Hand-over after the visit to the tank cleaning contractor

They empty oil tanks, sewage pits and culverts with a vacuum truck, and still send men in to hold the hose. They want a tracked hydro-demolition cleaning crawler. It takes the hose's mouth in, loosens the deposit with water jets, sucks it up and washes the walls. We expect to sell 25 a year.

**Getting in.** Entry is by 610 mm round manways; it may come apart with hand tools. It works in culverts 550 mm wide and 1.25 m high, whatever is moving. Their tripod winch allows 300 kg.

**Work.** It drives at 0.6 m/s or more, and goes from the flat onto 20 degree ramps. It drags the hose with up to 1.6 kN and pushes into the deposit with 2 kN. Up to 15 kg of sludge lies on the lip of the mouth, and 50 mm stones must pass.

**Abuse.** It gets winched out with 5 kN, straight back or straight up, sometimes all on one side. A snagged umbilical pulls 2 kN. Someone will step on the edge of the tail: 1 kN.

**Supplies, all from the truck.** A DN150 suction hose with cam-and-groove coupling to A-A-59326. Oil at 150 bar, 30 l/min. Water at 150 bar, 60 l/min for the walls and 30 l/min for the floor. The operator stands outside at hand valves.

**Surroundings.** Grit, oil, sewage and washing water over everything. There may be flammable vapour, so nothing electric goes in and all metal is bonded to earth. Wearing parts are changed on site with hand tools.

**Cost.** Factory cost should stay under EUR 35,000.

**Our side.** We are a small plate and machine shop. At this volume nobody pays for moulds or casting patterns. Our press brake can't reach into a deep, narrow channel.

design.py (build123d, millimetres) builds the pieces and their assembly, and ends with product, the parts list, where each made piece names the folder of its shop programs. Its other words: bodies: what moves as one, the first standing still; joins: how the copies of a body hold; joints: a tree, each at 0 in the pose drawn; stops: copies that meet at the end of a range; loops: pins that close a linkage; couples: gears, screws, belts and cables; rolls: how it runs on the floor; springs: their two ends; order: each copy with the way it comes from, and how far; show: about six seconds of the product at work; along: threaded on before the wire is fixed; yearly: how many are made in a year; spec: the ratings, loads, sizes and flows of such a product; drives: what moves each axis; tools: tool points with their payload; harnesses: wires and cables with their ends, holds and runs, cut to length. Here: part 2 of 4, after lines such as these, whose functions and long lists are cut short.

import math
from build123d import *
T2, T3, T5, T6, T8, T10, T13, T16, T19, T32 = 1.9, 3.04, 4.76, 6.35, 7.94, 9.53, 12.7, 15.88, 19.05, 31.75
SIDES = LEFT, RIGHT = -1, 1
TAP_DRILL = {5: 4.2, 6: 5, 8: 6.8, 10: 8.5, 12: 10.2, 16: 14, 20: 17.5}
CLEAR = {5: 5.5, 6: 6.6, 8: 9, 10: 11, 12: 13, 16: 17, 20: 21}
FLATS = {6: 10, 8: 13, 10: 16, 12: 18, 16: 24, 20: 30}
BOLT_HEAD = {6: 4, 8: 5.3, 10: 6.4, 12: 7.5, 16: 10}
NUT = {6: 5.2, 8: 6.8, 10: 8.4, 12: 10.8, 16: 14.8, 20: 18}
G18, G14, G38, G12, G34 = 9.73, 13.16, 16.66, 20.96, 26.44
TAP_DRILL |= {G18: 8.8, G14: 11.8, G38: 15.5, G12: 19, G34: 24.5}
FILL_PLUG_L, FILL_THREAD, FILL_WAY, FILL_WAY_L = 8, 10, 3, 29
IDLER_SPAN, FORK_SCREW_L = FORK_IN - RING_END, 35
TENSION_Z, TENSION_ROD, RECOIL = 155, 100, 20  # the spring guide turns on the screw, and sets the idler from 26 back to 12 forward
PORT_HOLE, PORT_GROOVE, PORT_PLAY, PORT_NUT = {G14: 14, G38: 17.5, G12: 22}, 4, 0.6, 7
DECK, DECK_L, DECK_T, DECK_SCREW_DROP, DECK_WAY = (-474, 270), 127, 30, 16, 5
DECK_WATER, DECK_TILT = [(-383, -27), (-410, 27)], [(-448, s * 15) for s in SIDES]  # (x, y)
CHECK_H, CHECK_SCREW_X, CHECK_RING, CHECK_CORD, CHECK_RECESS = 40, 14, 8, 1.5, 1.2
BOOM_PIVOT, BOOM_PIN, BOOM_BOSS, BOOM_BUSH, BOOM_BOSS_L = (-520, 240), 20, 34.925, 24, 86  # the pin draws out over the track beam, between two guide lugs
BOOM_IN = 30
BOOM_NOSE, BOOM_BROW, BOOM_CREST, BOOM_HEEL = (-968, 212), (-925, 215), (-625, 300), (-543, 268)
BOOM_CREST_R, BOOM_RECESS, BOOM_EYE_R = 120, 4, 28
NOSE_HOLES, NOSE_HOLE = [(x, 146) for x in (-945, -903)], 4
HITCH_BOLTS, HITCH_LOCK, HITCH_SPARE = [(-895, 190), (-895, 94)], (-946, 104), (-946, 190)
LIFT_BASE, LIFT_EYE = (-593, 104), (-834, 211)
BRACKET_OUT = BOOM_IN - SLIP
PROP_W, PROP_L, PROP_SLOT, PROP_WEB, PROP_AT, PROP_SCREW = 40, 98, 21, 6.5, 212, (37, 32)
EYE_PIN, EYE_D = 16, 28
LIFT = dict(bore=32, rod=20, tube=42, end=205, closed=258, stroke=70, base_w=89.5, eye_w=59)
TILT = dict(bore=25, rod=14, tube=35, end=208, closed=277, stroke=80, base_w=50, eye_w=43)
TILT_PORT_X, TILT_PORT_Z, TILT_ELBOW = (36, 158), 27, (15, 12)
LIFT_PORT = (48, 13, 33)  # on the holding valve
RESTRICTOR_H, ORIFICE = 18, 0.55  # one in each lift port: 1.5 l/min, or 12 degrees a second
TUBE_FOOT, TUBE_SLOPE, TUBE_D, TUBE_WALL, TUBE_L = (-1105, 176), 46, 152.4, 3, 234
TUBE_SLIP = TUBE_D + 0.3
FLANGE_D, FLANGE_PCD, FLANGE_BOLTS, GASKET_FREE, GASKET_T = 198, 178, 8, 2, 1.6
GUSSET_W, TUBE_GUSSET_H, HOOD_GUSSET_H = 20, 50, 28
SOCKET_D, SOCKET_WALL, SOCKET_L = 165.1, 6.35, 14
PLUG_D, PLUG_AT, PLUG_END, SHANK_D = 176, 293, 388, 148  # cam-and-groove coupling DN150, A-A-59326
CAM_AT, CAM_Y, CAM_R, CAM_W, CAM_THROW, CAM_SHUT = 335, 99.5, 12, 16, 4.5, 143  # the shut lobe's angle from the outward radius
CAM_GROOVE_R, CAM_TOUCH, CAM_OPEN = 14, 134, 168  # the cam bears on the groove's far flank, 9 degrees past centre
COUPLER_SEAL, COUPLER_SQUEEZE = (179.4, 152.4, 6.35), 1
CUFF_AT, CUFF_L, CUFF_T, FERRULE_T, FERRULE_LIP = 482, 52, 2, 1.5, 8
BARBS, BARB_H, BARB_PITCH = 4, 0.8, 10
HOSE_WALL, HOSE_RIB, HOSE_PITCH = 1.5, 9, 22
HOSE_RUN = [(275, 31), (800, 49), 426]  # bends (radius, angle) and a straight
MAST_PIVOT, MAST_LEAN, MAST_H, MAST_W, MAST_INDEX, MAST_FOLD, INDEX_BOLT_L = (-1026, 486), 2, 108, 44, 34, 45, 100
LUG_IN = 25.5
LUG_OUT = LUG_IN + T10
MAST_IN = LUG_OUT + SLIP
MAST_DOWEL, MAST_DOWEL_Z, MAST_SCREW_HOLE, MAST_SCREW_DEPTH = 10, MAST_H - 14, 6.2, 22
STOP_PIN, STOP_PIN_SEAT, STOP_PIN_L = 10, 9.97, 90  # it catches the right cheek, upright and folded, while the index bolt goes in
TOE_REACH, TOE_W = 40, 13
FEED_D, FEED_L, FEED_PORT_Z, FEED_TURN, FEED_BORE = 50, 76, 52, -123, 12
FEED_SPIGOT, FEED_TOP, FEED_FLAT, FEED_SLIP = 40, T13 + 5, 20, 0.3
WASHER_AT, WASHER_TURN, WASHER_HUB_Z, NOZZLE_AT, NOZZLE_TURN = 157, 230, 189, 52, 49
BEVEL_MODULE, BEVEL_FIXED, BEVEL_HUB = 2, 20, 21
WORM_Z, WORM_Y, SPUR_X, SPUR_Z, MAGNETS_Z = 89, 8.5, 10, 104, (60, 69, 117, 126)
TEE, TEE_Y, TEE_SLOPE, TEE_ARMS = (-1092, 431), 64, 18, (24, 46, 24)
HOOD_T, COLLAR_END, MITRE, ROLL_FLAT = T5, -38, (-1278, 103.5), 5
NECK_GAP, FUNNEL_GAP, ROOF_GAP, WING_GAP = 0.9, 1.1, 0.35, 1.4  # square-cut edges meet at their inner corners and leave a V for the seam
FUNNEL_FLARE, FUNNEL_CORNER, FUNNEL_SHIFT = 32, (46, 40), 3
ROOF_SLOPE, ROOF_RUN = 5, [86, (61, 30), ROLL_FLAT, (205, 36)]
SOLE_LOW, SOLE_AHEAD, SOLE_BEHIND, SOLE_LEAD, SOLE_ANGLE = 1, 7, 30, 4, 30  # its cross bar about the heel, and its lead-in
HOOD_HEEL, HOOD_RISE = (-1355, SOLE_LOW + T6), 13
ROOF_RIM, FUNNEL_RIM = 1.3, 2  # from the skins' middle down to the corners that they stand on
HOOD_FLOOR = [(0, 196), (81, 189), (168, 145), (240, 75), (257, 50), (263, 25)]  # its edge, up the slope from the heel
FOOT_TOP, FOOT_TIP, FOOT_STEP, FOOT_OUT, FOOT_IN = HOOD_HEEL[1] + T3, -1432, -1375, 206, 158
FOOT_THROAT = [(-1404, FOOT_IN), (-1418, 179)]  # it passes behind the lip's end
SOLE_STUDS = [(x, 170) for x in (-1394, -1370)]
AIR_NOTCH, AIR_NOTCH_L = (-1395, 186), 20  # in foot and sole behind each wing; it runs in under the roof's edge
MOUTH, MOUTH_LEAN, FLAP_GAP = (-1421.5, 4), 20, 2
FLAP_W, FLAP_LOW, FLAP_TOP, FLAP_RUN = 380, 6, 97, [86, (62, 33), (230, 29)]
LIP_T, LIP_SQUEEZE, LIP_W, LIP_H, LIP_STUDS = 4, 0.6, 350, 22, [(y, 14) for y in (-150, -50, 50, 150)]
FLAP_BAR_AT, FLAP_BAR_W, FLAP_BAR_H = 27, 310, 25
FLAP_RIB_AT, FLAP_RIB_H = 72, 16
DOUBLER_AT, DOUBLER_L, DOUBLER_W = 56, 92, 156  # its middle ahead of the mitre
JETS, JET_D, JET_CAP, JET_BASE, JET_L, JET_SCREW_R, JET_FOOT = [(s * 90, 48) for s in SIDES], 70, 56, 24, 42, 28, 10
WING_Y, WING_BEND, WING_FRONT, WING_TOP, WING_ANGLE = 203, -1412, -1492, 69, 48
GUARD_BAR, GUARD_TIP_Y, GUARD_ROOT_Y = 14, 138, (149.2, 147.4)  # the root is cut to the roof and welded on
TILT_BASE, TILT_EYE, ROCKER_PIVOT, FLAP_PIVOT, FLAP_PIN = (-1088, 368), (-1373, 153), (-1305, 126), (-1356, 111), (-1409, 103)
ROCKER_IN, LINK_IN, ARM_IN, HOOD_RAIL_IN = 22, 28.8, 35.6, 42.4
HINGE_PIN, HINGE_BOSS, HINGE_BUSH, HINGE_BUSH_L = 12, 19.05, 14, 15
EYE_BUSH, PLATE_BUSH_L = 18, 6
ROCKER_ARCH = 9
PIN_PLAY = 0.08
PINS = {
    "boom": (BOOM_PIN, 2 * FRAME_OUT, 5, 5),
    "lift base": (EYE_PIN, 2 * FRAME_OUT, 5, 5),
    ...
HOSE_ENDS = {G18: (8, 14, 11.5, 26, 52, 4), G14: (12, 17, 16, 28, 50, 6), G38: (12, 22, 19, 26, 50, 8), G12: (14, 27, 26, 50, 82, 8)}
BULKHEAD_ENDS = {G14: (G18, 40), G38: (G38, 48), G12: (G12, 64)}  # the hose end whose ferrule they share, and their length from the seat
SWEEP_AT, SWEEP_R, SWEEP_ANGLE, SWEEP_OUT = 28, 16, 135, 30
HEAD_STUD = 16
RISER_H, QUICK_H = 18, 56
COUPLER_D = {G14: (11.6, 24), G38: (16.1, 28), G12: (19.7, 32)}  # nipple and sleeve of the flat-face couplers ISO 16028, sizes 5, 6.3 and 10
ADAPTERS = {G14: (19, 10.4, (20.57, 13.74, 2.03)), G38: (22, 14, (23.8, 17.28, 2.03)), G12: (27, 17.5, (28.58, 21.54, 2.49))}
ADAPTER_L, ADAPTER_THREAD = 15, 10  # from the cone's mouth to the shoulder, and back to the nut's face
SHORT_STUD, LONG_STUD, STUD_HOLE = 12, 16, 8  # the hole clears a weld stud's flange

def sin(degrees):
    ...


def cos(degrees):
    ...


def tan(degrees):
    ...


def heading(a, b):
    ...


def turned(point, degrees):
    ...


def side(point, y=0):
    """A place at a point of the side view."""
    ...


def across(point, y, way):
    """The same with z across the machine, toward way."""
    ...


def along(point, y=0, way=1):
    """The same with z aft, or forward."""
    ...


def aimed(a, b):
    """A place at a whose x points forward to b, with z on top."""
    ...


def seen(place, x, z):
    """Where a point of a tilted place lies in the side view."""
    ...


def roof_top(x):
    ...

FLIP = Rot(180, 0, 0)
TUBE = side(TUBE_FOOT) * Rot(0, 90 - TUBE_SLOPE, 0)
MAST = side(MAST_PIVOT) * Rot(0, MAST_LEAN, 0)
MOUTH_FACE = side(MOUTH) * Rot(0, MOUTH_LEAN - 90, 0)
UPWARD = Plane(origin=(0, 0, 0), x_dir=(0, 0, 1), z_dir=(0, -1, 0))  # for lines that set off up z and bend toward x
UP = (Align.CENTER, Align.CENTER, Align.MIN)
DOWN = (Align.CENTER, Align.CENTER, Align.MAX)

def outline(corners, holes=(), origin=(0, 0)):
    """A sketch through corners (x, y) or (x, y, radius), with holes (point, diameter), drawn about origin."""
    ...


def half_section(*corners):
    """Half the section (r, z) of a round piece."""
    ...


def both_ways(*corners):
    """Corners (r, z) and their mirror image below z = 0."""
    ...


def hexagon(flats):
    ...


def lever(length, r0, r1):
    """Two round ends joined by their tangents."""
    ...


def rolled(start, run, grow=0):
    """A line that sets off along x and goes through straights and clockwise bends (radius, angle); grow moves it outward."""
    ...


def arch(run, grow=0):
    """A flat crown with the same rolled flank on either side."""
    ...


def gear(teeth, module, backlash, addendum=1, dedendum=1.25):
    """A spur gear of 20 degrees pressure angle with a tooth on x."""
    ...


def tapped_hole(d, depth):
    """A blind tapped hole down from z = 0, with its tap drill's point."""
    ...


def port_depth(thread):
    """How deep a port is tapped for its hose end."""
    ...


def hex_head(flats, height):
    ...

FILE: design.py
# ---------------------------------------------------------------- boom

def make_boom_cheek():
    (x, z), r = BOOM_PIVOT, BOOM_EYE_R
    corners = [(BOOM_NOSE[0], 84, 3), (*BOOM_NOSE, 3), (*BOOM_BROW, 30), (*BOOM_CREST, BOOM_CREST_R), (*BOOM_HEEL, 30), (x + r, z + r, r - 1), (x + r, z - r - 5, r - 1), (-635, 226, 120),
               (-874, 176, 6), (-878, 122, 4), (-812, 122, 12), (-812, 80, 12), (-872, 70, 40)]
    holes = [(BOOM_PIVOT, BOOM_BOSS + 0.3), (LIFT_EYE, EYE_PIN), (HITCH_LOCK, CLEAR[12]), (HITCH_SPARE, CLEAR[12]), *[(p, CLEAR[16]) for p in HITCH_BOLTS],
             *[(p, NOSE_HOLE) for p in NOSE_HOLES]]
    with BuildPart() as cheek:
        extrude(Plane.XZ * outline(corners, holes, BOOM_PIVOT), T10 / 2, both=True)
    return cheek.part


BOOM_RISE = heading(BOOM_BROW, BOOM_CREST)


def make_boom_top():
    """Its x runs up the slope from the brow."""
    turn, start = BOOM_RISE - heading(BOOM_CREST, BOOM_HEEL), 14
    run = [math.dist(BOOM_BROW, BOOM_CREST) - BOOM_CREST_R * tan(turn / 2) - start, (BOOM_CREST_R, turn), 54]
    with BuildPart() as top:
        with BuildSketch(Plane.XZ):
            with BuildLine():
                outer, inner = (rolled((start, 0), run, -BOOM_RECESS - depth) for depth in (0, T5))
                add([outer, inner])
                Line(outer @ 0, inner @ 0)
                Line(outer @ 1, inner @ 1)
            make_face()
        extrude(amount=BOOM_IN, both=True)
        with BuildSketch():  # a grease gun reaches the rod eye
            with Locations((86, 0)):
                SlotOverall(38, 16)
        extrude(amount=-20, mode=Mode.SUBTRACT)
    return top.part


def make_boom_prop():
    """Its web lies on the boom's top. On the lift rod, the screw reaches across the slot and keeps it from dropping off."""
    w, slot = PROP_W / 2, PROP_SLOT / 2
    with BuildPart() as prop:
        extrude(Plane.YZ * outline([(-w, 0), (w, 0), (w, PROP_W), (slot, PROP_W), (slot, PROP_WEB), (-slot, PROP_WEB), (-slot, PROP_W), (-w, PROP_W)]), PROP_L / 2, both=True)
        Hole(STUD_HOLE / 2)
        with Locations(across(PROP_SCREW, w, RIGHT)):
            Hole(6 / 2, w)
    return prop.part


def boss(outside, bore, length):
    """A tube for two bushes, centred on z = 0."""
    r, b, h = outside / 2, bore / 2, length / 2
    with BuildPart() as tube:
        revolve(half_section(*both_ways((b, h - 0.5), (b + 0.5, h), (r - 0.5, h), (r, h - 0.5))), Axis.Z)
    return tube.part


BOSS_NIPPLE = Rot(0, 0, -80) * along((BOOM_BOSS / 2, 0))


def make_boom_boss():
    with BuildPart() as tube:
        add(boss(BOOM_BOSS, BOOM_BUSH, BOOM_BOSS_L))
        with Locations(BOSS_NIPPLE):
            add(tapped_hole(6, FILL_THREAD), mode=Mode.SUBTRACT)
    return tube.part


def pin_profile(name):
    """From the head to the tip; z = 0 is under the head."""
    d, grip, hole, gap = PINS[name]
    r, end = (d - PIN_PLAY) / 2, round(grip + gap + 1.5 * hole + 1)
    return [(d / 2 + 2.5, -4), (d / 2 + 3, -3.5), (d / 2 + 3, 0), (r, 0), (r, end - 1.5), (r - 1, end)]


def headed_pin(name):
    _, grip, hole, gap = PINS[name]
    profile = pin_profile(name)
    with BuildPart() as pin:
        revolve(half_section((0, profile[0][1]), *profile, (0, profile[-1][1])), Axis.Z)
        with Locations(Pos(0, 0, grip + gap) * Rot(90, 0, 0)):
            Hole(hole / 2)
    return pin.part


def make_boom_pin():
    return headed_pin("boom")


def make_lift_base_pin():
    return headed_pin("lift base")


def make_lift_rod_pin():
    return headed_pin("lift rod")


def make_tilt_pin():
    return headed_pin("tilt")


def make_hinge_pin():
    return headed_pin("hinge")


def make_link_pin():
    return headed_pin("link")


# ---------------------------------------------------------------- cylinders, bought; x runs from the base pin along the rod

PISTON_L, GLAND_L = 26, 54


def cylinder_barrel(bore, rod, tube, end, stroke, base_w, **_):
    front, rear = end - GLAND_L, end - GLAND_L - PISTON_L - stroke
    with BuildPart() as barrel:
        revolve(outline([(10, 0), (10, 9), (16, tube / 2), (end - 11, tube / 2), (end - 10, tube / 2 - 1), (end - 9, tube / 2), (end - 1.5, tube / 2), (end, tube / 2 - 1.5), (end, rod / 2 + 0.05),
                         (front + 8, rod / 2 + 0.05), (front + 8, rod / 2 + 2), (front, rod / 2 + 2), (front, bore / 2), (rear, bore / 2), (rear, 5), (30, 5), (30, 0)]), Axis.X)
        with Locations(Rot(90, 0, 0)):
            Cylinder(EYE_D / 2, base_w)
            Hole(EYE_PIN / 2)
    return barrel.part


def cylinder_rod(bore, rod, end, closed, stroke, **_):
    """The origin is the middle of the eye."""
    rear = end - GLAND_L - PISTON_L - stroke - closed
    with BuildPart() as ram:
        revolve(outline([(rear, 0), (rear, bore / 2 - 0.05), (rear + PISTON_L, bore / 2 - 0.05), (rear + PISTON_L, rod / 2), (-22, rod / 2), (-22, 0)]), Axis.X)
    return ram.part


def nipple_head():
    """A grease nipple on a cross tube."""
    with BuildPart() as head:
        revolve(half_section((0, 10), (3.5, 10), (3.5, 16), (2.4, 17), (3.2, 19), (1.6, 21), (0, 21)), Axis.Z)
    return head.part


def cylinder_eye(rod, eye_w, nipple, **_):
    """A cross tube, screwed on the rod and set by a locknut; nipple is the lean of its grease nipple."""
    with BuildPart() as eye:
        revolve(outline([(-16, 0), (-16, rod / 2 + 2.5), (0, rod / 2 + 2.5), (0, 0)]), Axis.X)
        with Locations(along((-22, 0))):
            add(hex_head(22 if rod < 20 else 27, 6))
        with Locations(Rot(0, nipple, 0)):
            add(nipple_head())
        with Locations(Rot(90, 0, 0)):
            Cylinder(EYE_D / 2, eye_w)
            Hole(EYE_PIN / 2)
    return eye.part


def make_tilt_barrel():
    with BuildPart() as barrel:
        add(cylinder_barrel(**TILT))
        with Locations(Rot(0, -10, 0)):
            add(nipple_head())
        with Locations(*[(x, 0, TILT_PORT_Z) for x in TILT_PORT_X]):
            Cylinder(9, 13, align=DOWN)
            CounterBoreHole(2, G18 / 2, 9, TILT_PORT_Z)
    return barrel.part


def make_lift_barrel():
    x, y, z = LIFT_PORT
    with BuildPart() as barrel:
        add(cylinder_barrel(**LIFT))
        with Locations(Pos(0, 35, 0) * Rot(0, 20, 0)):
            add(nipple_head())
        with Locations((x, 0, z - 2)):
            Box(50, 48, 26, align=(Align.MIN, Align.CENTER, Align.CENTER))  # holding valve
        with Locations(*[Pos(x, s * y, z) * Rot(0, -90, 0) for s in SIDES]):
            Cylinder(G18 / 2, 10, align=DOWN, mode=Mode.SUBTRACT)
    return barrel.part


def make_tilt_rod():
    return cylinder_rod(**TILT)


def make_lift_rod():
    return cylinder_rod(**LIFT)


def make_tilt_rod_eye():
    return cylinder_eye(nipple=10, **TILT)


def make_lift_rod_eye():
    return cylinder_eye(nipple=38, **LIFT)


# ---------------------------------------------------------------- suction tube

def sleeve(outside, bore, length):
    with BuildPart() as tube:
        Cylinder(outside / 2, length, align=UP)
        Hole(bore / 2)
    return tube.part


TUBE_SET_BACK = 2  # a tube ends inside its flange, with room for the seam


def make_suction_tube():
    return sleeve(TUBE_D, TUBE_D - 2 * TUBE_WALL, TUBE_L - TUBE_SET_BACK)


def flange(thickness):
    with BuildPart() as ring:
        with BuildSketch():
            Circle(FLANGE_D / 2)
            Circle(TUBE_SLIP / 2, mode=Mode.SUBTRACT)
            with PolarLocations(FLANGE_PCD / 2, FLANGE_BOLTS, 180 / FLANGE_BOLTS):
                Circle(CLEAR[8] / 2, mode=Mode.SUBTRACT)
        extrude(amount=thickness)
    return ring.part


def make_tube_flange():
    return flange(T5)


def make_hood_flange():
    return flange(T5)


def make_flange_gasket():
    return flange(GASKET_FREE)


def gusset(height):
    with BuildPart() as plate:
        extrude(Plane.XZ * outline([(4, 0), (GUSSET_W, 0), (GUSSET_W, 3), (3, height), (0, height), (0, 4)]), T5 / 2, both=True)
    return plate.part


def make_tube_gusset():
    return gusset(TUBE_GUSSET_H)


def make_hood_gusset():
    return gusset(HOOD_GUSSET_H)


def make_tube_socket():
    return sleeve(SOCKET_D, TUBE_SLIP, SOCKET_L)


def tube_skin(y):
    """How far the tube's skin stands from its axis, seen from the side, at y."""
    return math.sqrt((TUBE_D / 2) ** 2 - y ** 2)


def make_tube_bracket():
    skin = tube_skin(BRACKET_OUT - T10)
    corners = [seen(TUBE, skin, 42), seen(TUBE, skin, 185), seen(TUBE, skin + 10, 185), (-928, 226, 4), (-918, 206, 4), (-876, 209, 10), (-880, 140), (-874, 72, 14), (-995, 98, 20),
               seen(TUBE, skin + 28, 16), seen(TUBE, skin + 19, 16), (*seen(TUBE, skin + 19, 42), 4)]
    holes = [(HITCH_LOCK, CLEAR[12]), (HITCH_SPARE, CLEAR[12]), *[(p, CLEAR[16]) for p in HITCH_BOLTS]]
    with BuildPart() as plate:
        extrude(Plane.XZ * outline(corners, holes, HITCH_LOCK), T10 / 2, both=True)
    return plate.part


SPACER_D = 25.4


def make_hitch_spacer():
    return sleeve(SPACER_D, CLEAR[16], 2 * (BRACKET_OUT - T10))


def make_mast_spacer():
    return sleeve(SPACER_D, CLEAR[16], 2 * LUG_IN)


INDEX_HOLES = [(MAST_INDEX * cos(a), MAST_INDEX * sin(a)) for a in (0, MAST_FOLD)]


def make_mast_lug():
    skin, w = -tube_skin(LUG_IN), MAST_W / 2
    corners = [seen(TUBE, skin, 100), seen(TUBE, skin, 220), (*seen(MAST, w + 2, -24), 6), (*seen(MAST, MAST_INDEX + 13, -12), 8), (*seen(MAST, MAST_INDEX + 13, 14), 20),
               (*seen(MAST, 31, 35), 8), (*seen(MAST, 17, 35), 6), (*seen(MAST, 8, w), 6), (*seen(MAST, -w + 2, w), 18), (-1044, 388, 26), (TILT_BASE[0] - 19, 388, 18), (TILT_BASE[0] - 17, 296, 4)]
    holes = [(TILT_BASE, EYE_PIN), (MAST_PIVOT, CLEAR[16]), *[(seen(MAST, *p), CLEAR[8]) for p in INDEX_HOLES], (seen(MAST, 0, -MAST_INDEX), STOP_PIN_SEAT)]
    with BuildPart() as lug:
        extrude(Plane.XZ * outline(corners, holes, MAST_PIVOT), T10 / 2, both=True)
    return lug.part


CAM_LOBE = turned((CAM_THROW, 0), CAM_SHUT)


def make_coupling_adapter():
    r, bore, plug = TUBE_D / 2, TUBE_D / 2 - TUBE_WALL, PLUG_D / 2
    slack = turned((CAM_GROOVE_R - CAM_R, 0), CAM_TOUCH)
    with BuildPart() as adapter:
        revolve(half_section((bore, TUBE_L), (r, TUBE_L), (r, PLUG_AT - 7, 4), (plug, PLUG_AT + 2), (plug, PLUG_END - 3), (plug - 3, PLUG_END), (r, PLUG_END), (r, PLUG_AT + 9), (bore, PLUG_AT)), Axis.Z)
        with Locations((0, 0, CAM_AT + CAM_LOBE[1] - slack[1])):
            Torus(CAM_Y + CAM_LOBE[0] - slack[0], CAM_GROOVE_R, mode=Mode.SUBTRACT)
    return adapter.part


LEVER_REST = 4  # a shut lever lies on the body's rear band, so far inside its pin


def make_coupler_body():
    r, end, bore, band = SHANK_D / 2, CUFF_AT + CUFF_L, PLUG_D / 2 + 0.3, CAM_Y - LEVER_REST
    seal, seat, collar = COUPLER_SEAL[0] / 2, PLUG_END - COUPLER_SQUEEZE, CUFF_AT + FERRULE_LIP
    barbs = [corner for k in range(BARBS) for z in [collar + 3 + k * BARB_PITCH] for corner in ((r, z), (r + BARB_H, z), (r, z + 7))]
    with BuildPart() as body:
        revolve(half_section((bore + 2, PLUG_AT), (99, PLUG_AT, 2), (99, 302, 2), (94.5, 305), (94.5, 343), (93.5, 344), (93.5, 402), (band, 404), (band, 413, 2), (r, 420), (r, 450), (r + 1, 451),
                             (r + 1, CUFF_AT), (r - 1, CUFF_AT), (r - 1, collar - 5), (r + CUFF_T, collar - 5), (r + CUFF_T, collar), (r, collar), *barbs, (r - 2.5, end + 20), (70, end + 20),
                             (70, seat + COUPLER_SEAL[2]), (seal, seat + COUPLER_SEAL[2]), (seal, seat), (bore, seat), (bore, PLUG_AT + 2)), Axis.Z)
        with PolarLocations(0, 2):
            add(extrude(Plane.YZ * outline([(90, 300), (97, 300), (98, 316, 8), (CAM_Y + 11, 324, 14), (CAM_Y + 11, 347, 14), (90, 356)]), CAM_W / 2 + 9, both=True, mode=Mode.PRIVATE))
        with Locations(*[(0, s * CAM_Y, CAM_AT) for s in SIDES]):
            Box(CAM_W + 0.6, 34, 2 * (CAM_R + CAM_THROW) + 2, mode=Mode.SUBTRACT)
            Cylinder(4, 60, rotation=(0, 90, 0), mode=Mode.SUBTRACT)
        with Locations(*[(0, s * (band + 9), CAM_AT) for s in SIDES]):
            Box(CAM_W + 0.6, 20, 58, mode=Mode.SUBTRACT)
    return body.part


def make_cam_lever():
    """An eccentric that draws the plug onto the seal; it is clear of the plug from 60 degrees."""
    with BuildPart() as arm:
        with BuildSketch(Plane.YZ):
            with Locations(CAM_LOBE):
                Circle(CAM_R)
            add(outline([(-LEVER_REST, 0), (7, 0), (7, 30), (8, 84, 3), (-LEVER_REST, 92, 3)]))
        extrude(amount=CAM_W / 2, both=True)
        Cylinder(4.05, CAM_W, rotation=(0, 90, 0), mode=Mode.SUBTRACT)
    return arm.part


def make_cam_pin():
    with BuildPart() as pin:
        Cylinder(4, CAM_W + 20, rotation=(0, 90, 0))
    return pin.part


def make_coupler_seal():  # drawn free
    return sleeve(*COUPLER_SEAL)


def make_hose_cuff():  # the hose's plain end; its earth wire is folded in onto the shank
    return sleeve(SHANK_D + 2 * CUFF_T, SHANK_D, CUFF_L - FERRULE_LIP)


def make_hose_ferrule():
    """Crimped over the cuff, all but its last 4 mm; its lip hooks behind the shank's collar."""
    r, lip = SHANK_D / 2 + CUFF_T, SHANK_D / 2 - 1
    with BuildPart() as ferrule:
        revolve(half_section((lip, 0), (r + FERRULE_T + 1, 0), (r + FERRULE_T + 1, 11), (r + FERRULE_T, 12), (r + FERRULE_T, CUFF_L - 4), (r, CUFF_L - 4), (r, FERRULE_LIP - 5), (lip, FERRULE_LIP - 5)), Axis.Z)
    return ferrule.part


def hose_path():
    """The suction hose's middle line, up z from the cuff and over toward x."""
    return UPWARD * rolled((0, 0), HOSE_RUN)


def make_suction_hose():
    with BuildPart() as hose:
        with BuildSketch():
            Circle(SHANK_D / 2 + HOSE_WALL)
            Circle(SHANK_D / 2, mode=Mode.SUBTRACT)
        sweep(path=hose_path())
    return hose.part


def make_hose_helix():
    """The rigid spiral that keeps the soft wall open under vacuum."""
    path, r, steps = hose_path(), SHANK_D / 2 + HOSE_WALL + HOSE_RIB / 2 + 0.1, 8
    points = []
    for k in range(int((path.length - 26) / HOSE_PITCH * steps)):
        at = (HOSE_RIB / 2 + k * HOSE_PITCH / steps) / path.length
        turn, sideways = 360 * k / steps, Vector(0, 1, 0)
        points.append(path @ at + (sideways * cos(turn) + (path % at).cross(sideways) * sin(turn)) * r)
    with BuildPart() as helix:
        with BuildLine() as spiral:
            first = arc = ThreePointArc(*points[:3])
            for point in points[4::2]:
                arc = TangentArc(arc @ 1, point, tangent=arc % 1)
        with BuildSketch(Plane(origin=points[0], z_dir=first % 0)):
            Circle(HOSE_RIB / 2)
        sweep(path=spiral.wire())
    return helix.part


# ---------------------------------------------------------------- mast

def mast_cheek(*foot):
    w, ear = MAST_W / 2, MAST_INDEX + 15
    corners = [*foot, (ear, -12, 12), (ear, 16, 30), (w + 10, 38, 10), (w, 40, 3), (w, MAST_H), (-w, MAST_H)]
    holes = [((0, 0), CLEAR[16]), ((0, MAST_DOWEL_Z), MAST_DOWEL), *[(p, CLEAR[8]) for p in INDEX_HOLES]]
    with BuildPart() as cheek:
        extrude(Plane.XZ * outline(corners, holes), T10 / 2, both=True)
        with Locations((0, 0, MAST_H)):
            Cylinder(MAST_SCREW_HOLE / 2, MAST_SCREW_DEPTH, align=DOWN, mode=Mode.SUBTRACT)
    return cheek.part


def make_mast_cheek():
    w = MAST_W / 2
    return mast_cheek((-w, -w, 9), (w + 4, -w, 20))


def make_mast_stop_cheek():
    """The right one: its heel meets the stop pin squarely when the mast is upright, and its toe when it is folded"""
    w, r, root = MAST_W / 2, STOP_PIN / 2, MAST_INDEX - STOP_PIN
    toe = [(*turned((x, z), -MAST_FOLD), radius) for x, z, radius in ((-r - TOE_W, -TOE_REACH, 6), (-r, -TOE_REACH, 2), (-r, -root, 2))]
    return mast_cheek((-w, 6, 10), *toe, (r, -root, 2), (r, -TOE_REACH, 2), (r + TOE_W, -TOE_REACH, 10))


def make_mast_top():
    with BuildPart() as top:
        with BuildSketch():
            Circle(41)
            Rectangle(100, 2 * MAST_IN, mode=Mode.INTERSECT)
            Circle((FEED_D + FEED_SLIP) / 2, mode=Mode.SUBTRACT)
        extrude(amount=-T19)
    return top.part


def make_mast_flange():
    y = MAST_IN + T10 / 2
    with BuildPart() as plate:
        with BuildSketch() as flat:
            Circle(33)
            SlotCenterToCenter(2 * y, 24, rotation=90)
            fillet(flat.vertices().filter_by(lambda v: abs(v.Y) < y - 1 and abs(v.X) < 20), 6)
            Circle((FEED_SPIGOT + FEED_SLIP) / 2, mode=Mode.SUBTRACT)
            with GridLocations(1, 2 * y + 20, 1, 2):
                SlotCenterToCenter(20, CLEAR[6], rotation=90, mode=Mode.SUBTRACT)
        extrude(amount=T13)
    return plate.part


FEED_DEPTH, FEED_PORT = FEED_TOP + MAST_H - FEED_PORT_Z, across((0, FEED_PORT_Z - MAST_H), FEED_FLAT, RIGHT)
FEED_FLAT_END = FEED_PORT_Z - MAST_H + 18


def feed_block_profile():
    r, spigot = FEED_D / 2, FEED_SPIGOT / 2
    return [(spigot - 0.5, FEED_TOP), (spigot, FEED_TOP - 0.5), (spigot, 0), (r, 0), (r, 1 - FEED_L), (r - 1, -FEED_L)]


def make_feed_block():
    """Both ports lie in one piece, so no seam is wet. The body pilots in the mast's top; the spigot is welded on top of the flange."""
    with BuildPart() as block:
        revolve(half_section((0, FEED_TOP), *feed_block_profile(), (0, -FEED_L)), Axis.Z)
        with Locations((0, FEED_FLAT, FEED_FLAT_END)):
            Box(FEED_D, FEED_D, FEED_L, align=(Align.CENTER, Align.MIN, Align.MAX), mode=Mode.SUBTRACT)
        with Locations((0, 0, FEED_TOP)):
            add(tapped_hole(G34, HEAD_STUD + 3), mode=Mode.SUBTRACT)
            Hole(FEED_BORE / 2, FEED_DEPTH)
        with Locations(FEED_PORT):
            add(tapped_hole(G12, port_depth(G12)), mode=Mode.SUBTRACT)
    return block.part


NIPPLE_H = WASHER_AT - MAST_H - FEED_TOP


def make_head_nipple():
    r, h = G34 / 2, NIPPLE_H
    with BuildPart() as nipple:
        revolve(half_section((0, -HEAD_STUD), (r, -HEAD_STUD), (r, 0), (19, 0), (19, 15), (21, 16), (21, h), (r, h), (r, h + HEAD_STUD), (0, h + HEAD_STUD)), Axis.Z)
        with Locations((0, 0, 3)):
            add(hex_head(46, 15), rotation=(0, 0, 25))
        Hole(7)
    return nipple.part


# ---------------------------------------------------------------- washing head, bought; z runs up from its inlet and the hub stands on x

def make_head_inlet():
    with BuildPart() as inlet:
        revolve(half_section((G34 / 2, 0), (22, 0), (27, 4, 5), (27, 16, 5), (23, 19), (23, 23), (25, 25), (25, 29), (26.5, 31), (28.5, 55), (25, 55), (25, 64), (20, 64), (20, 37), (17, 36), (17, 24), (8, 20), (8, HEAD_STUD + 1),
                             (G34 / 2, HEAD_STUD + 1)), Axis.Z)
        with Locations(along((24, 50))):
            Cylinder(2.5, 8, align=UP, mode=Mode.SUBTRACT)  # for a pin spanner
    return inlet.part


def make_head_stem():
    with BuildPart() as stem:
        revolve(half_section((25, 55), (31, 55), (32, 56), (32, 59), (31.4, 59.7), (32, 60.4), (32, 86), (29, 88), (29, 138), (28.3, 139), (29, 140), (29, 148.8), (14, 148.8), (14, 222), (17, 222), (17, 228), (9, 228), (9, 142), (25, 136)), Axis.Z)
        with Locations(along((0, WASHER_HUB_Z)), across((0, WASHER_HUB_Z), 0, 1)):
            Hole(5)  # outlet ports
        with PolarLocations(34.5, 2):
            Box(10, 40, 200, mode=Mode.SUBTRACT)  # spanner flats
    return stem.part


def vane_wheel(radius, height, lean):
    with BuildPart() as wheel:
        with PolarLocations(radius / 2 + 2, 8):
            Box(radius, 1.2, 2 * height, rotation=(lean, 0, 0))
        Cylinder(8, height)
        Cylinder(radius, height, mode=Mode.INTERSECT)
    return wheel.part


def make_guide_vane():
    with BuildPart() as vane:
        with Locations((0, 0, 31)):
            add(vane_wheel(16.5, 10, -20))
        with Locations((0, 0, 26)):
            add(sleeve(34, 32, 10))
        with Locations((0, 0, 28)):
            Cylinder(2.03, 10, align=UP, mode=Mode.SUBTRACT)
    return vane.part


def make_impeller():
    with BuildPart() as impeller:
        with Locations((0, 0, 44)):
            add(vane_wheel(19.5, 10, 20))
        with Locations((0, 0, 28.1)):
            Cylinder(2, MAGNETS_Z[0] + 6 - 28.1, align=UP)
    return impeller.part


def make_magnetic_hub():
    with BuildPart() as hub:
        Cylinder(12, 6, align=UP)
        Hole(1.99)
        with Locations((0, 0, 0), (0, 0, 6)):
            with PolarLocations(7.5, 4):
                Cylinder(3, 0.6, mode=Mode.SUBTRACT)
    return hub.part


def make_gear_can():  # sealed and filled with oil
    with BuildPart() as can:
        revolve(half_section((0, 66.5), (20.5, 66.5), (20.5, 123.5), (19, 123.5), (19, 103), (0, 103), (0, 100), (19, 100), (19, 80), (0, 80), (0, 75.5), (19, 75.5), (19, 68.5), (0, 68.5)), Axis.Z)
        with Locations((0, 0, 95)):
            with PolarLocations(22.4, 3):
                Box(5, 3, 50)
        with Locations(*[(x, WORM_Y, WORM_Z + 1) for x in (-3.7, 15)]):
            Box(3, 6, 20)
        with Locations((0, 0, 72), (SPUR_X, 0, 77)):
            Cylinder(2.03, 40, align=UP, mode=Mode.SUBTRACT)
        with Locations(along((-6, WORM_Z), WORM_Y)):
            Cylinder(1.53, 22.3, align=UP, mode=Mode.SUBTRACT)
    return can.part


def make_gear_can_lid():
    with BuildPart() as lid:
        with Locations((0, 0, 123.5)):
            Cylinder(20.5, 2, align=UP)
    return lid.part


def make_first_worm():  # worms and their wheels stand at their pitch diameters
    with BuildPart() as worm:
        revolve(half_section((0, MAGNETS_Z[1]), (2, MAGNETS_Z[1]), (2, WORM_Z - 6), (3.45, WORM_Z - 5), (3.45, WORM_Z + 5), (2, WORM_Z + 6), (2, 100.9), (0, 100.9)), Axis.Z)
    return worm.part


def make_second_worm():
    with BuildPart() as worm:
        revolve(half_section((0, -5.5), (1.5, -5.5), (1.5, -2), (4.95, -2), (4.95, 2), (1.5, 2), (1.5, 6), (3.45, 6.5), (3.45, 13.2), (1.5, 13.2), (1.5, 16), (0, 16)), Axis.Z)
    return worm.part


def make_head_pinion():
    with BuildPart() as pinion:
        revolve(half_section((0, 77.1), (2, 77.1), (2, WORM_Z - 2), (4.95, WORM_Z - 2), (4.95, WORM_Z + 2), (3, WORM_Z + 2), (3, 99.8), (2, 99.8), (2, SPUR_Z), (0, SPUR_Z)), Axis.Z)
        extrude(Plane.XY.offset(SPUR_Z) * Rot(0, 0, 180 / 16) * gear(16, 0.5, 0.08), 5)
    return pinion.part


def make_head_spur_wheel():
    with BuildPart() as wheel:
        revolve(half_section((0, 101), (2, 101), (2, 103.2), (3, 103.2), (3, MAGNETS_Z[2]), (2, MAGNETS_Z[2]), (2, MAGNETS_Z[2] + 6), (0, MAGNETS_Z[2] + 6)), Axis.Z)
        extrude(Plane.XY.offset(SPUR_Z) * gear(24, 0.5, 0.08), 5)
    return wheel.part


def bevel_gear(teeth, mate, bore):
    """Its apex is the origin and its back lies up z"""
    r, z = BEVEL_MODULE * teeth / 2, BEVEL_MODULE * mate / 2
    cone, toe, root = math.degrees(math.atan2(r, z)), 0.8, 1.1 * BEVEL_MODULE
    heel = (r - root * cos(cone), z + root * sin(cone))
    with BuildPart() as wheel:
        revolve(half_section((bore / 2, toe * heel[1]), (toe * heel[0], toe * heel[1]), heel, (heel[0], z + 6), (bore / 2, z + 6)), Axis.Z)
        tooth = loft([Pos(k * r, 0, k * z) * Rot(0, cone, 0) * outline([(k * u, k * v) for u, v in both_ways((-3, 1.9), (0, 1.3), (1.7, 0.55))]) for k in (toe + 0.02, 0.98)], ruled=True, mode=Mode.PRIVATE)
        with PolarLocations(0, teeth, 180 * (teeth % 2)):
            add(tooth)
    return wheel.part


def make_fixed_bevel():
    return bevel_gear(BEVEL_FIXED, BEVEL_HUB, 27.97)


def make_hub_bevel():
    return bevel_gear(BEVEL_HUB, BEVEL_FIXED, 23.97)


def make_head_housing():
    with BuildPart() as housing:
        revolve(half_section((0, 149), (29, 149), (30, 150), (30, 248), (29.3, 249), (0, 249)), Axis.Z)
        with Locations(along((0, WASHER_HUB_Z))):
            Cylinder(28.5, 40, align=UP)
            Cylinder(24, 26.2, align=UP, mode=Mode.SUBTRACT)
            Cylinder(12.03, 40, align=UP, mode=Mode.SUBTRACT)
        revolve(half_section((0, 149), (14.03, 149), (14.03, 161), (25, 161), (25, 214), (14.03, 214), (14.03, 221.9), (24, 221.9), (24, 249), (0, 249)), Axis.Z, mode=Mode.SUBTRACT)
    return housing.part


def make_head_cap():
    with BuildPart() as cap:
        revolve(half_section((0, MAGNETS_Z[3]), (2, MAGNETS_Z[3]), (2, MAGNETS_Z[3] + 6), (3, MAGNETS_Z[3] + 6), (3, 240), (24, 240), (24, 249), (29.3, 249), (30, 250), (30, 259), (29, 260), (0, 260)), Axis.Z)
        with Locations((0, 0, 260)):
            with PolarLocations(16, 2, 60):
                Hole(3, 4)
    return cap.part


NOZZLE_SEATS = [Rot(0, 0, NOZZLE_TURN + a) * along((22, NOZZLE_AT)) for a in (0, 180)]


def make_nozzle_hub():
    with BuildPart() as hub:
        revolve(half_section((8, 18), (12, 18), (12, 40.2), (25, 40.2), (25, 63), (24, 64), (0, 64), (0, 58), (8, 58)), Axis.Z)
        with Locations(*NOZZLE_SEATS):
            Cylinder(11.1, 5, align=UP, mode=Mode.SUBTRACT)
            Cylinder(G14 / 2, 10, align=DOWN, mode=Mode.SUBTRACT)
            Cylinder(4, 20, align=DOWN, mode=Mode.SUBTRACT)
        with Locations((0, 0, 64)):
            with PolarLocations(8, 2):
                Hole(4, 4)
    return hub.part


def make_head_nozzle():
    with BuildPart() as nozzle:
        revolve(half_section((4, -9), (G14 / 2, -9), (G14 / 2, 0), (11, 0), (11, 32), (10, 33), (8.7, 33), (6.3, 75), (1, 75), (1, 70), (4, 45)), Axis.Z)
    return nozzle.part


# ---------------------------------------------------------------- hood; its skins are drawn about the middle of the mitre

IN_HOOD = side(MITRE).inverse()
HOOD_SLOPE = side(HOOD_HEEL) * Rot(0, -HOOD_RISE, 0)
HOOD_BOTTOM = Plane(IN_HOOD * HOOD_SLOPE).offset(HOOD_T)
ROOF_SECTION = Plane(Rot(0, -ROOF_SLOPE, 0) * Plane.YZ.offset(20).location)


def trimmed(skin, *planes):
    """What lies above all the planes."""
    faces = skin.faces()
    for plane in planes:
        faces = [part for face in faces for part in face.split(plane, Keep.ALL).faces() if plane.to_local_coords(part.center(CenterOf.MASS)).Z > 0]
    return Shell(faces)


def funnel_half():
    """The right half: a rolled U that flares out from the collar, between two flat triangles."""
    r, (corner, turn), reach = (TUBE_D - HOOD_T) / 2, FUNNEL_CORNER, 120
    belly = (r - corner * (1 - cos(turn)) - ROLL_FLAT * sin(turn)) / cos(turn)
    run = [reach, FUNNEL_CORNER, ROLL_FLAT, (belly, 180 - 2 * turn), ROLL_FLAT, FUNNEL_CORNER, reach]
    neck = IN_HOOD * TUBE * Pos(0, 0, COLLAR_END)
    section = Plane(neck * Rot(FUNNEL_FLARE, 0, 0) * Rot(0, 0, 90)).offset(80)
    skin = Shell.extrude(section * rolled((FUNNEL_SHIFT - reach, r), run), section.z_dir * -450)
    skin = trimmed(skin, Plane(neck * FLIP).offset(NECK_GAP), Plane.YZ.offset(FUNNEL_GAP), Plane.ZX.offset(0.05), HOOD_BOTTOM.offset(FUNNEL_RIM))
    with BuildPart() as funnel:
        add(sheet_metal(skin))
    return funnel.part


def sheet_metal(skin):
    """Sheet of the hood's thickness about a middle surface."""
    inner = Solid.thicken(skin, -HOOD_T / 2).faces().filter_by(lambda f: f.distance_to(skin) > HOOD_T / 4)
    return Solid.thicken(Shell(inner), -HOOD_T)


def make_right_funnel():
    return funnel_half()


def make_left_funnel():
    with BuildPart() as funnel:
        mirror(funnel_half(), Plane.XZ)
    return funnel.part


def make_hood_roof():
    skin = Shell.extrude(ROOF_SECTION * arch(ROOF_RUN), ROOF_SECTION.z_dir * -200)
    skin = trimmed(skin, Plane.ZY.offset(ROOF_GAP), Plane(IN_HOOD * MOUTH_FACE * FLIP), Plane(IN_HOOD * Pos(0, 0, FOOT_TOP + ROOF_RIM)), HOOD_BOTTOM.offset(ROOF_RIM))
    with BuildPart() as roof:
        add(sheet_metal(skin))
    return roof.part


def make_hood_floor():
    heel, mitre, flank, shoulder, corner, tail = HOOD_FLOOR
    with BuildPart() as plate:
        with BuildSketch():
            with BuildLine():
                Polyline((0, 0), heel, mitre)
                ThreePointArc(mitre, flank, shoulder)
                ThreePointArc(shoulder, corner, tail)
                Line(tail, (tail[0], 0))
                mirror(about=Plane.XZ)
            make_face()
        extrude(amount=HOOD_T, dir=(0, 0, 1))
    return plate.part


def foot_flank():
    """The outer edge of the right foot and of the sole under it, from the tip past the air notch to the step."""
    (x, y), half = AIR_NOTCH, AIR_NOTCH_L / 2
    return [(FOOT_TIP, FOOT_OUT), (x - half, FOOT_OUT), (x - half, y, 3), (x + half, y, 3), (x + half, FOOT_OUT), (FOOT_STEP, FOOT_OUT, 2)]


def make_hood_foot():
    """Roof and wing stand on it, and the floor butts against it."""
    rear, edge, clear = HOOD_HEEL[0] - T3 * tan(HOOD_RISE), HOOD_FLOOR[0][1], FLAP_W / 2 + FLAP_GAP
    corners = [*foot_flank(), (FOOT_STEP, edge, 2), (rear, edge), (rear, FOOT_IN), *FOOT_THROAT, (FOOT_THROAT[1][0], clear, 2), (FOOT_TIP, clear)]
    with BuildPart() as foot:
        extrude(outline(corners, [(p, STUD_HOLE) for p in SOLE_STUDS], (HOOD_HEEL[0], FOOT_IN)), T3 / 2, both=True)
    return foot.part


def sole_outline():
    """Drawn about the heel."""
    (x, _), (inner, outer) = HOOD_HEEL, FOOT_THROAT
    half = [(x - SOLE_AHEAD, FOOT_IN, 10), (*inner, 12), (*outer, 5), (FOOT_TIP, outer[1], 9), *foot_flank(), (FOOT_STEP, AIR_NOTCH[1] + 2, 3), (x + SOLE_BEHIND, FOOT_IN + 12)]
    return outline(both_ways(*half), origin=(x, 0))

def sole_mouth(edges):
    """Of the sole's edges, those that lead: from one tip along the cross bar to the other."""
    return [e for e in edges if e.center().X < 0 and (abs(e.center().Y) < AIR_NOTCH[1] - 1 or e.center().X < FOOT_TIP - HOOD_HEEL[0] + 1)]


def make_hood_sole():
    """Bevelled underneath, ahead and behind, so that it rides over the floor's laps and seams."""
    with BuildPart() as sole:
        extrude(sole_outline(), -T6)
        under = sole.faces().sort_by(Axis.Z)[0]
        chamfer([*sole_mouth(under.edges()), under.edges().sort_by(Axis.X)[-1]], SOLE_LEAD / tan(SOLE_ANGLE), SOLE_LEAD, reference=under)
    return sole.part


def make_roof_doubler():  # it lies flat under the crown and spreads the tilt cylinder's stall force from the rails
    with BuildPart() as plate:
        with BuildSketch():
            RectangleRounded(DOUBLER_L, DOUBLER_W, 20)
        extrude(amount=-T6)
    return plate.part


def hood_wing():
    """The right one: it gathers sludge toward the mouth and carries a guard."""
    root = (WING_BEND + 90 * cos(WING_ANGLE), WING_Y - 90 * sin(WING_ANGLE))
    with BuildLine() as plan:
        FilletPolyline((WING_FRONT, WING_Y), (WING_BEND, WING_Y), root, radius=5 + HOOD_T / 2)
    skin = Shell.extrude(IN_HOOD * Pos(0, 0, WING_TOP) * plan.wire(), (0, 0, FOOT_TOP - WING_TOP))
    skin = trimmed(skin, Plane(IN_HOOD * aimed((FOOT_TIP, FOOT_TOP), (WING_FRONT, WING_TOP - 5))))
    skin -= Solid.extrude(ROOF_SECTION * Face(arch(ROOF_RUN, HOOD_T / 2 + WING_GAP).close()), ROOF_SECTION.z_dir * -200)
    with BuildPart() as wing:
        add(sheet_metal(Shell(skin.faces())))
    return wing.part


def make_right_wing():
    return hood_wing()


def make_left_wing():
    with BuildPart() as wing:
        mirror(hood_wing(), Plane.XZ)
    return wing.part


def make_jet_guard():
    """Drawn about the wing's bend."""
    out, inside = 4, 4 - GUARD_BAR
    edge = lambda o, root: [(WING_FRONT - o - 3, GUARD_TIP_Y, 3), (WING_FRONT - o - 3, WING_Y + o, 18 + o), (WING_BEND + o * tan(WING_ANGLE / 2), WING_Y + o, 16 + o),
                      (WING_BEND + o * tan(WING_ANGLE / 2) + (WING_Y + o - root) / tan(WING_ANGLE), root)]
    with BuildPart() as guard:
        extrude(outline(edge(out, GUARD_ROOT_Y[0]) + edge(inside, GUARD_ROOT_Y[1])[::-1], origin=(WING_BEND, WING_Y)), T8 / 2, both=True)
    return guard.part


COLLAR_L = -COLLAR_END - GASKET_T - TUBE_SET_BACK


def make_hood_collar():
    return sleeve(TUBE_D, TUBE_D - 2 * TUBE_WALL, COLLAR_L)


def make_hood_rail():
    (bx, bz), (ax, az), rear = FLAP_PIVOT, ROCKER_PIVOT, MITRE[0] - 4
    corners = [(bx - 13, roof_top(bx - 13)), (rear, roof_top(rear)), (rear, az - 2, 4), (ax + 7, az + 14, 12), (ax - 12, az + 14, 12), (ax - 18, bz - 1, 6), (bx + 16, bz - 2, 5),
               (bx + 11, bz + 13, 10), (bx - 13, bz + 13, 12)]
    with BuildPart() as rail:
        extrude(Plane.XZ * outline(corners, [(FLAP_PIVOT, HINGE_PIN), (ROCKER_PIVOT, HINGE_PIN)], FLAP_PIVOT), T6 / 2, both=True)
    return rail.part


NOZZLE_HOLE = 32


def make_hood_flap():
    with BuildPart() as flap:
        with BuildSketch():
            with Locations((0, FLAP_TOP)):
                add(Face(arch(FLAP_RUN).close()))
            with Locations((0, FLAP_LOW)):
                Rectangle(FLAP_W, FLAP_TOP, align=(Align.CENTER, Align.MIN), mode=Mode.INTERSECT)
            with Locations(*JETS):
                Circle(NOZZLE_HOLE / 2, mode=Mode.SUBTRACT)
                with PolarLocations(JET_SCREW_R, 2):
                    Circle(CLEAR[6] / 2, mode=Mode.SUBTRACT)
        extrude(amount=T5, dir=(0, 0, 1))
    return flap.part


def make_flap_bar():  # it stiffens the flap against a stone caught at one corner
    w = FLAP_BAR_W / 2
    with BuildPart() as bar:
        extrude(Plane.XZ * outline([(-w, 0), (w, 0), (w, -8, 3), (60, -FLAP_BAR_H, 20), (-60, -FLAP_BAR_H, 20), (-w, -8, 3)]), T5 / 2, both=True)
    return bar.part


def make_flap_rib():
    """Between the flap's arms."""
    with BuildPart() as rib:
        Box(2 * ARM_IN, T5, FLAP_RIB_H, align=UP)
    return rib.part


def lip_strip(width, low, thickness, hole):
    with BuildPart() as strip:
        extrude(outline([(-width / 2, low, 2), (width / 2, low, 2), (width / 2, LIP_H, 2), (-width / 2, LIP_H, 2)], [(p, hole) for p in LIP_STUDS]), -thickness)
    return strip.part


def make_hood_lip():
    return lip_strip(LIP_W, 1, LIP_T, STUD_HOLE)


def make_lip_clamp():
    return lip_strip(LIP_W - 10, FLAP_LOW, T3, CLEAR[6])


def make_flap_arm():
    (bx, bz), (dx, dz), face = FLAP_PIVOT, FLAP_PIN, FLAP_GAP + T5
    corners = [(bx + 12.5, bz - 10.5, 10), (bx + 8, bz + 13, 10), (bx - 14, bz + 15, 30), (dx - 12, dz + 11, 12), (*seen(MOUTH_FACE, 70, face + 20), 30), seen(MOUTH_FACE, 36, face + 4),
               seen(MOUTH_FACE, 36, face), seen(MOUTH_FACE, FLAP_TOP + 2, face)]
    with BuildPart() as arm:
        extrude(Plane.XZ * outline(corners, [(FLAP_PIVOT, HINGE_BUSH), (FLAP_PIN, HINGE_PIN)], FLAP_PIVOT), T6 / 2, both=True)
    return arm.part


def linkage_plate(length, bore, rise=0):
    """x runs from the boss to the cylinder's pin; rise arches it."""
    with BuildPart() as plate:
        with BuildSketch(Plane.XZ):
            if rise:
                SlotArc(Edge.make_three_point_arc((0, 0), (length / 2, rise), (length, 0)), 28)
            else:
                add(lever(length, 14, 16))
            Circle(HINGE_BOSS / 2 + 0.1, mode=Mode.SUBTRACT)
            with Locations((length, 0)):
                Circle(16)
                Circle(bore / 2, mode=Mode.SUBTRACT)
        extrude(amount=T6 / 2, both=True)
    return plate.part


def make_rocker_plate():
    return linkage_plate(math.dist(ROCKER_PIVOT, TILT_EYE), EYE_BUSH, ROCKER_ARCH)


def make_link_plate():
    return linkage_plate(math.dist(FLAP_PIN, TILT_EYE), EYE_PIN)


ROCKER_BOSS_L, LINK_BOSS_L = 2 * (ARM_IN + T6), 2 * (LINK_IN + T6)


def make_rocker_boss():
    return boss(HINGE_BOSS, HINGE_BUSH, ROCKER_BOSS_L)


def make_link_boss():
    return boss(HINGE_BOSS, HINGE_BUSH, LINK_BOSS_L)


def jet_holder_profile():
    r, cap = JET_D / 2, JET_CAP / 2
    return [(r - 0.5, 0), (r, 0.5), (r, JET_BASE - 2), (r - 2, JET_BASE), (cap, JET_BASE), (cap, JET_L - 2), (cap - 2, JET_L)]


JET_SCALLOP, JET_THREAD, JET_GROOVE_AT, JET_GROOVE = 14, port_depth(G14), 13, 1.1


def make_jet_holder():
    r, bore = G14 / 2, TAP_DRILL[G14] / 2
    with BuildPart() as holder:
        revolve(half_section(*jet_holder_profile(), (r, JET_L), (r, JET_L - JET_THREAD), (bore, JET_L - JET_THREAD), (bore, JET_THREAD), (r, JET_THREAD), (r, 0)), Axis.Z)
        with Locations((0, 0, JET_GROOVE_AT)):
            add(sleeve(JET_D + 1, JET_D - 2 * JET_GROOVE, JET_GROOVE), mode=Mode.SUBTRACT)
        with BuildSketch(Plane.XY.offset(JET_FOOT)):
            with PolarLocations(JET_SCREW_R + 10, 2):
                SlotCenterToCenter(20, JET_SCALLOP)
        extrude(amount=JET_L, mode=Mode.SUBTRACT)
        with PolarLocations(JET_SCREW_R, 2):
            Hole(CLEAR[6] / 2)
    return holder.part


def make_jet_nozzle():
    with BuildPart() as nozzle:
        revolve(half_section((0, -12), (G14 / 2, -12), (G14 / 2, 0), (10, 0), (10, 14), (14, 15), (14, 26), (7, 44), (0, 44)), Axis.Z)
        add(hex_head(24, 14))
        revolve(half_section((0, -12), (3.5, -12), (3.5, 36), (0.7, 40), (0.7, 44), (0, 44)), Axis.Z, mode=Mode.SUBTRACT)
    return nozzle.part


# ---------------------------------------------------------------- fittings, bought; z = 0 is the face that seats on the port

def make_hose_end(thread):
    stud, flats, d, ferrule, length, bore = HOSE_ENDS[thread]
    neck, start = 0.36 * flats, length - ferrule
    with BuildPart() as end:
        revolve(half_section((0, -stud), (thread / 2, -stud), (thread / 2, 0), (neck, 0), (neck, start), (d / 2 - 1, start), (d / 2, start + 1), (d / 2, length), (0, length)), Axis.Z)
        add(hex_head(flats, 0.25 * start))
        with Locations((0, 0, 0.38 * start)):
            add(hex_head(flats, 0.48 * start))  # swivel nut
        Hole(bore / 2)
    return end.part


SWEPT_MOUTH = Pos(SWEEP_R, 0, SWEEP_AT) * Rot(0, SWEEP_ANGLE, 0) * Pos(-SWEEP_R, 0, SWEEP_OUT)


def make_swept_hose_end():
    *_, d, ferrule, length, bore = HOSE_ENDS[G38]
    start = length - ferrule - 1
    with BuildPart() as end:
        add(make_hose_end(G38))
        split(bisect_by=Plane.XY.offset(start), keep=Keep.BOTTOM)
        with BuildSketch(Plane.XY.offset(start)):
            Circle(bore / 2 + 1.5)
            Circle(bore / 2, mode=Mode.SUBTRACT)
        sweep(path=UPWARD * rolled((start, 0), [SWEEP_AT - start, (SWEEP_R, SWEEP_ANGLE), SWEEP_OUT - ferrule]))
        with Locations(SWEPT_MOUTH * FLIP):
            add(sleeve(d, bore, ferrule))
    return end.part


def bulkhead_stud(thread):
    """Through the wall and the locknut into the adapter's nut."""
    return T16 - PORT_GROOVE + PORT_NUT + 1 + HOSE_ENDS[thread][0]


def sealing_cone(thread):
    """Down from its mouth at z = 0."""
    r = ADAPTERS[thread][1] / 2
    with BuildPart() as cone:
        Cone(r - 2, r, 2 / tan(30), align=DOWN)
    return cone.part


def make_bulkhead_end(thread):
    """It seals on its adapter's cone, not on the wall."""
    (size, length), stud = BULKHEAD_ENDS[thread], bulkhead_stud(thread)
    *_, d, ferrule, _, bore = HOSE_ENDS[size]
    neck, start = d / 2 - 2, length - ferrule
    with BuildPart() as end:
        revolve(half_section((0, -stud), (thread / 2, -stud), (thread / 2, 0), (neck, 0), (neck, start), (d / 2 - 1, start), (d / 2, start + 1), (d / 2, length), (0, length)), Axis.Z)
        add(hex_head(HOSE_ENDS[thread][1], 8), rotation=(0, 0, 30))
        with Locations(FLIP * Pos(0, 0, stud)):
            add(sealing_cone(thread), mode=Mode.SUBTRACT)
        Hole(bore / 2)
    return end.part


def make_bulkhead_nut(thread):
    with BuildPart() as nut:
        add(hex_head(HOSE_ENDS[thread][1], PORT_NUT), rotation=(0, 0, 30))
        Hole(thread / 2)
    return nut.part


def make_swivel_adapter(thread):
    """z = 0 is the mouth of the hose end's cone. The loose nut is drawn as one with the body"""
    (stud, *_, bore), (flats, mouth, _) = HOSE_ENDS[thread], ADAPTERS[thread]
    with BuildPart() as adapter:
        with Locations((0, 0, -ADAPTER_THREAD)):
            add(hex_head(flats, ADAPTER_THREAD + 5), rotation=(0, 0, 30))
            Cylinder(thread / 2, ADAPTER_THREAD + 1.5, align=UP, mode=Mode.SUBTRACT)
        add(sealing_cone(thread))
        Cylinder(mouth / 2, ADAPTER_L, align=UP)
        with Locations((0, 0, ADAPTER_L)):
            add(hex_head(flats, 8), rotation=(180, 0, 30))
            Cylinder(thread / 2, stud, align=UP)
        Hole(bore / 2)
    return adapter.part


def make_bonded_seal(thread):
    return sleeve(*ADAPTERS[thread][2])


def coupler_half(thread, *nose):
    (stud, *_, bore), flats = HOSE_ENDS[thread], ADAPTERS[thread][0]
    with BuildPart() as half:
        add(hex_head(flats, 18), rotation=(0, 0, 30))
        revolve(half_section((0, 18), *nose, (0, nose[-1][1])), Axis.Z)
        with Locations(FLIP):
            CounterBoreHole(bore / 2, thread / 2, stud)
    return half.part


def make_coupler_nipple(thread):
    r = COUPLER_D[thread][0] / 2
    return coupler_half(thread, (r, 18), (r, 26), (r - 1.2, 27), (r - 1.2, 30), (r, 31), (r, 41), (r - 1, 42))


def make_coupler_socket(thread):
    nipple, r = (d / 2 for d in COUPLER_D[thread])
    return coupler_half(thread, (r - 4, 18), (r - 4, 30), (r, 31), (r, 51), (r - 1, 52), (nipple, 52), (nipple, 51))


def make_lift_restrictor():
    stud, flats, *_ = HOSE_ENDS[G18]
    with BuildPart() as adapter:
        add(hex_head(flats, RESTRICTOR_H))
        Cylinder(G18 / 2, stud, align=DOWN)
        with Locations((0, 0, RESTRICTOR_H)):
            CounterBoreHole(ORIFICE / 2, G18 / 2, stud + 2)
        with Locations((0, 0, RESTRICTOR_H - stud - 3)):
            Cylinder(2, RESTRICTOR_H, align=DOWN, mode=Mode.SUBTRACT)
    return adapter.part


def make_quick_coupling():
    with BuildPart() as coupling:
        revolve(half_section((0, -12), (G14 / 2, -12), (G14 / 2, 0), (9, 0), (9, 14), (12, 15), (12, 24), (11, 25), (12, 26), (12, 38), (8, 41), (8, QUICK_H), (0, QUICK_H)), Axis.Z)
        add(hex_head(22, 12))
        with Locations((0, 0, QUICK_H - 12)):
            add(hex_head(19, 12))
        with Locations((0, 0, QUICK_H)):
            CounterBoreHole(2.5, G18 / 2, 10)
    return coupling.part


def make_water_strainer():
    with BuildPart() as riser:
        add(hex_head(30, RISER_H))
        Cylinder(G12 / 2, 14, align=DOWN)
        with Locations((0, 0, RISER_H)):
            CounterBoreHole(6, G12 / 2, 15)
    return riser.part


def make_elbow(thread, rise, out, angle):
    stud, flats, *_, bore = HOSE_ENDS[thread]
    r = flats / 2 - 0.3
    with BuildPart() as elbow:
        Cylinder(thread / 2, stud, align=DOWN)
        Cylinder(r - 1, rise, align=UP)
        add(hex_head(flats, 6))
        with Locations(Pos(0, 0, rise) * Rot(0, angle, 0)):
            Sphere(r + 0.5)
            Cylinder(r, out, align=UP)
            Cylinder(bore / 2, out, align=UP, mode=Mode.SUBTRACT)
            with Locations((0, 0, out)):
                Cylinder(thread / 2, stud + 1, align=DOWN, mode=Mode.SUBTRACT)
        with Locations((0, 0, -stud)):
            Cylinder(bore / 2 + 0.2, stud + rise + bore / 2 + 0.5, align=UP, mode=Mode.SUBTRACT)
    return elbow.part


TEE_PORTS = [turn * Pos(0, 0, arm) for turn, arm in zip((Rot(0, 90, 0), Rot(90, 0, 0), Rot(0, -90, 0)), TEE_ARMS)]
TEE_THREADS = (G12, G14, G14)


def make_jet_tee():
    with BuildPart() as tee:
        for port, arm, thread, r in zip(TEE_PORTS, TEE_ARMS, TEE_THREADS, (14, 10, 11)):
            with Locations(port):
                Cylinder(r, arm + 12 * (thread == G12), align=DOWN)
        with Locations(TEE_PORTS[1] * Pos(0, 0, -22)):
            add(hex_head(24, 14))
        for port, arm, thread in zip(TEE_PORTS, TEE_ARMS, TEE_THREADS):
            with Locations(port):
                Cylinder(thread / 2, HOSE_ENDS[thread][0] + 1, align=DOWN, mode=Mode.SUBTRACT)
                Cylinder(HOSE_ENDS[thread][-1] / 2, arm + 4 * (thread == G12), align=DOWN, mode=Mode.SUBTRACT)
    return tee.part


def make_check_valve():
    with BuildPart() as valve:
        Box(40, 60, CHECK_H, align=DOWN)
        with Locations(*[across((0, -CHECK_H / 2), 30 * s, s) for s in SIDES]):
            add(hex_head(19, 7))
        with GridLocations(2 * CHECK_SCREW_X, 1, 2, 1):
            Hole(6 / 2, 12)
        with Locations(*[Pos(0, y, -CHECK_H) * FLIP for _, y in DECK_TILT]):
            CounterBoreHole(DECK_WAY / 2, G18 / 2, 10)
        with Locations(*[(0, y) for _, y in DECK_TILT]):
            Hole(CHECK_RING / 2 + CHECK_CORD, CHECK_RECESS)
    return valve.part


def make_o_ring(bore, cord):
    with BuildPart() as ring:
        Torus((bore + cord) / 2, cord / 2)
    return ring.part


CLIP_SCREW, CLIP_T, FERRULE_D, TILT_HOSE_D, HOSE_CLIPS_Z = 8.5, 1, HOSE_ENDS[G12][2], 8, 66


def make_p_clip(d):
    """Round a hose on z; its legs lie on the side toward -y."""
    r = d / 2
    with BuildPart() as clip:
        with BuildSketch():
            Circle(r + CLIP_T)
            with Locations((0, -r - CLIP_T)):
                Rectangle(r + CLIP_SCREW + 6, 2 * CLIP_T, align=Align.MIN)
            Circle(r, mode=Mode.SUBTRACT)
        extrude(amount=7.5, both=True)
        with Locations(across((r + CLIP_SCREW, 0), 0, 1)):
            Hole(6.4 / 2)
    return clip.part


CLIP_POST_D, CLIP_POST_L = 15.875, TEE_Y - FERRULE_D / 2 - CLIP_T - LUG_OUT


def make_clip_post():
    return sleeve(CLIP_POST_D, 6, CLIP_POST_L)


# ---------------------------------------------------------------- standard parts

def shank(d, length):
    return half_section((0, 0), (d / 2, 0), (d / 2, 0.6 - length), (d / 2 - 0.6, -length), (0, -length))


def make_hex_bolt(d, length):
    with BuildPart() as bolt:
        revolve(shank(d, length), Axis.Z)
        add(hex_head(FLATS[d], BOLT_HEAD[d]))
    return bolt.part


def make_cap_screw(d, length):
    head, key = {5: (8.5, 4), 6: (10, 5), 8: (13, 6), 10: (16, 8), 12: (18, 10)}[d]
    with BuildPart() as screw:
        revolve(shank(d, length), Axis.Z)
        Cylinder(head / 2, d, align=UP)
        chamfer(screw.edges().sort_by(Axis.Z)[-1], 0.08 * d)
        extrude(Plane.XY.offset(d) * hexagon(key), -0.55 * d, mode=Mode.SUBTRACT)
    return screw.part


def make_fork_screw():
    with BuildPart() as screw:
        revolve(shank(12, FORK_SCREW_L), Axis.Z)
        Cone(6, 13.44, 7.44, align=DOWN)
        extrude(hexagon(8), -5.3, mode=Mode.SUBTRACT)
    return screw.part


def make_tension_screw():
    with BuildPart() as rod:
        revolve(shank(20, TENSION_ROD), Axis.Z)
    return rod.part


def make_stop_pin():
    with BuildPart() as pin:
        Cylinder(STOP_PIN / 2, STOP_PIN_L, align=UP)
        chamfer(pin.edges().filter_by(GeomType.CIRCLE), 0.5)
    return pin.part


def make_nut(d, height=None):
    with BuildPart() as nut:
        add(hex_head(FLATS[d], height or NUT[d]))
        Hole(d / 2)
    return nut.part


def make_lock_nut(d):
    with BuildPart() as nut:
        add(hex_head(FLATS[d], NUT[d]))
        with Locations((0, 0, NUT[d])):
            Cone(0.47 * FLATS[d], 0.4 * FLATS[d], 0.3 * d, align=UP)
        Hole(d / 2)
    return nut.part
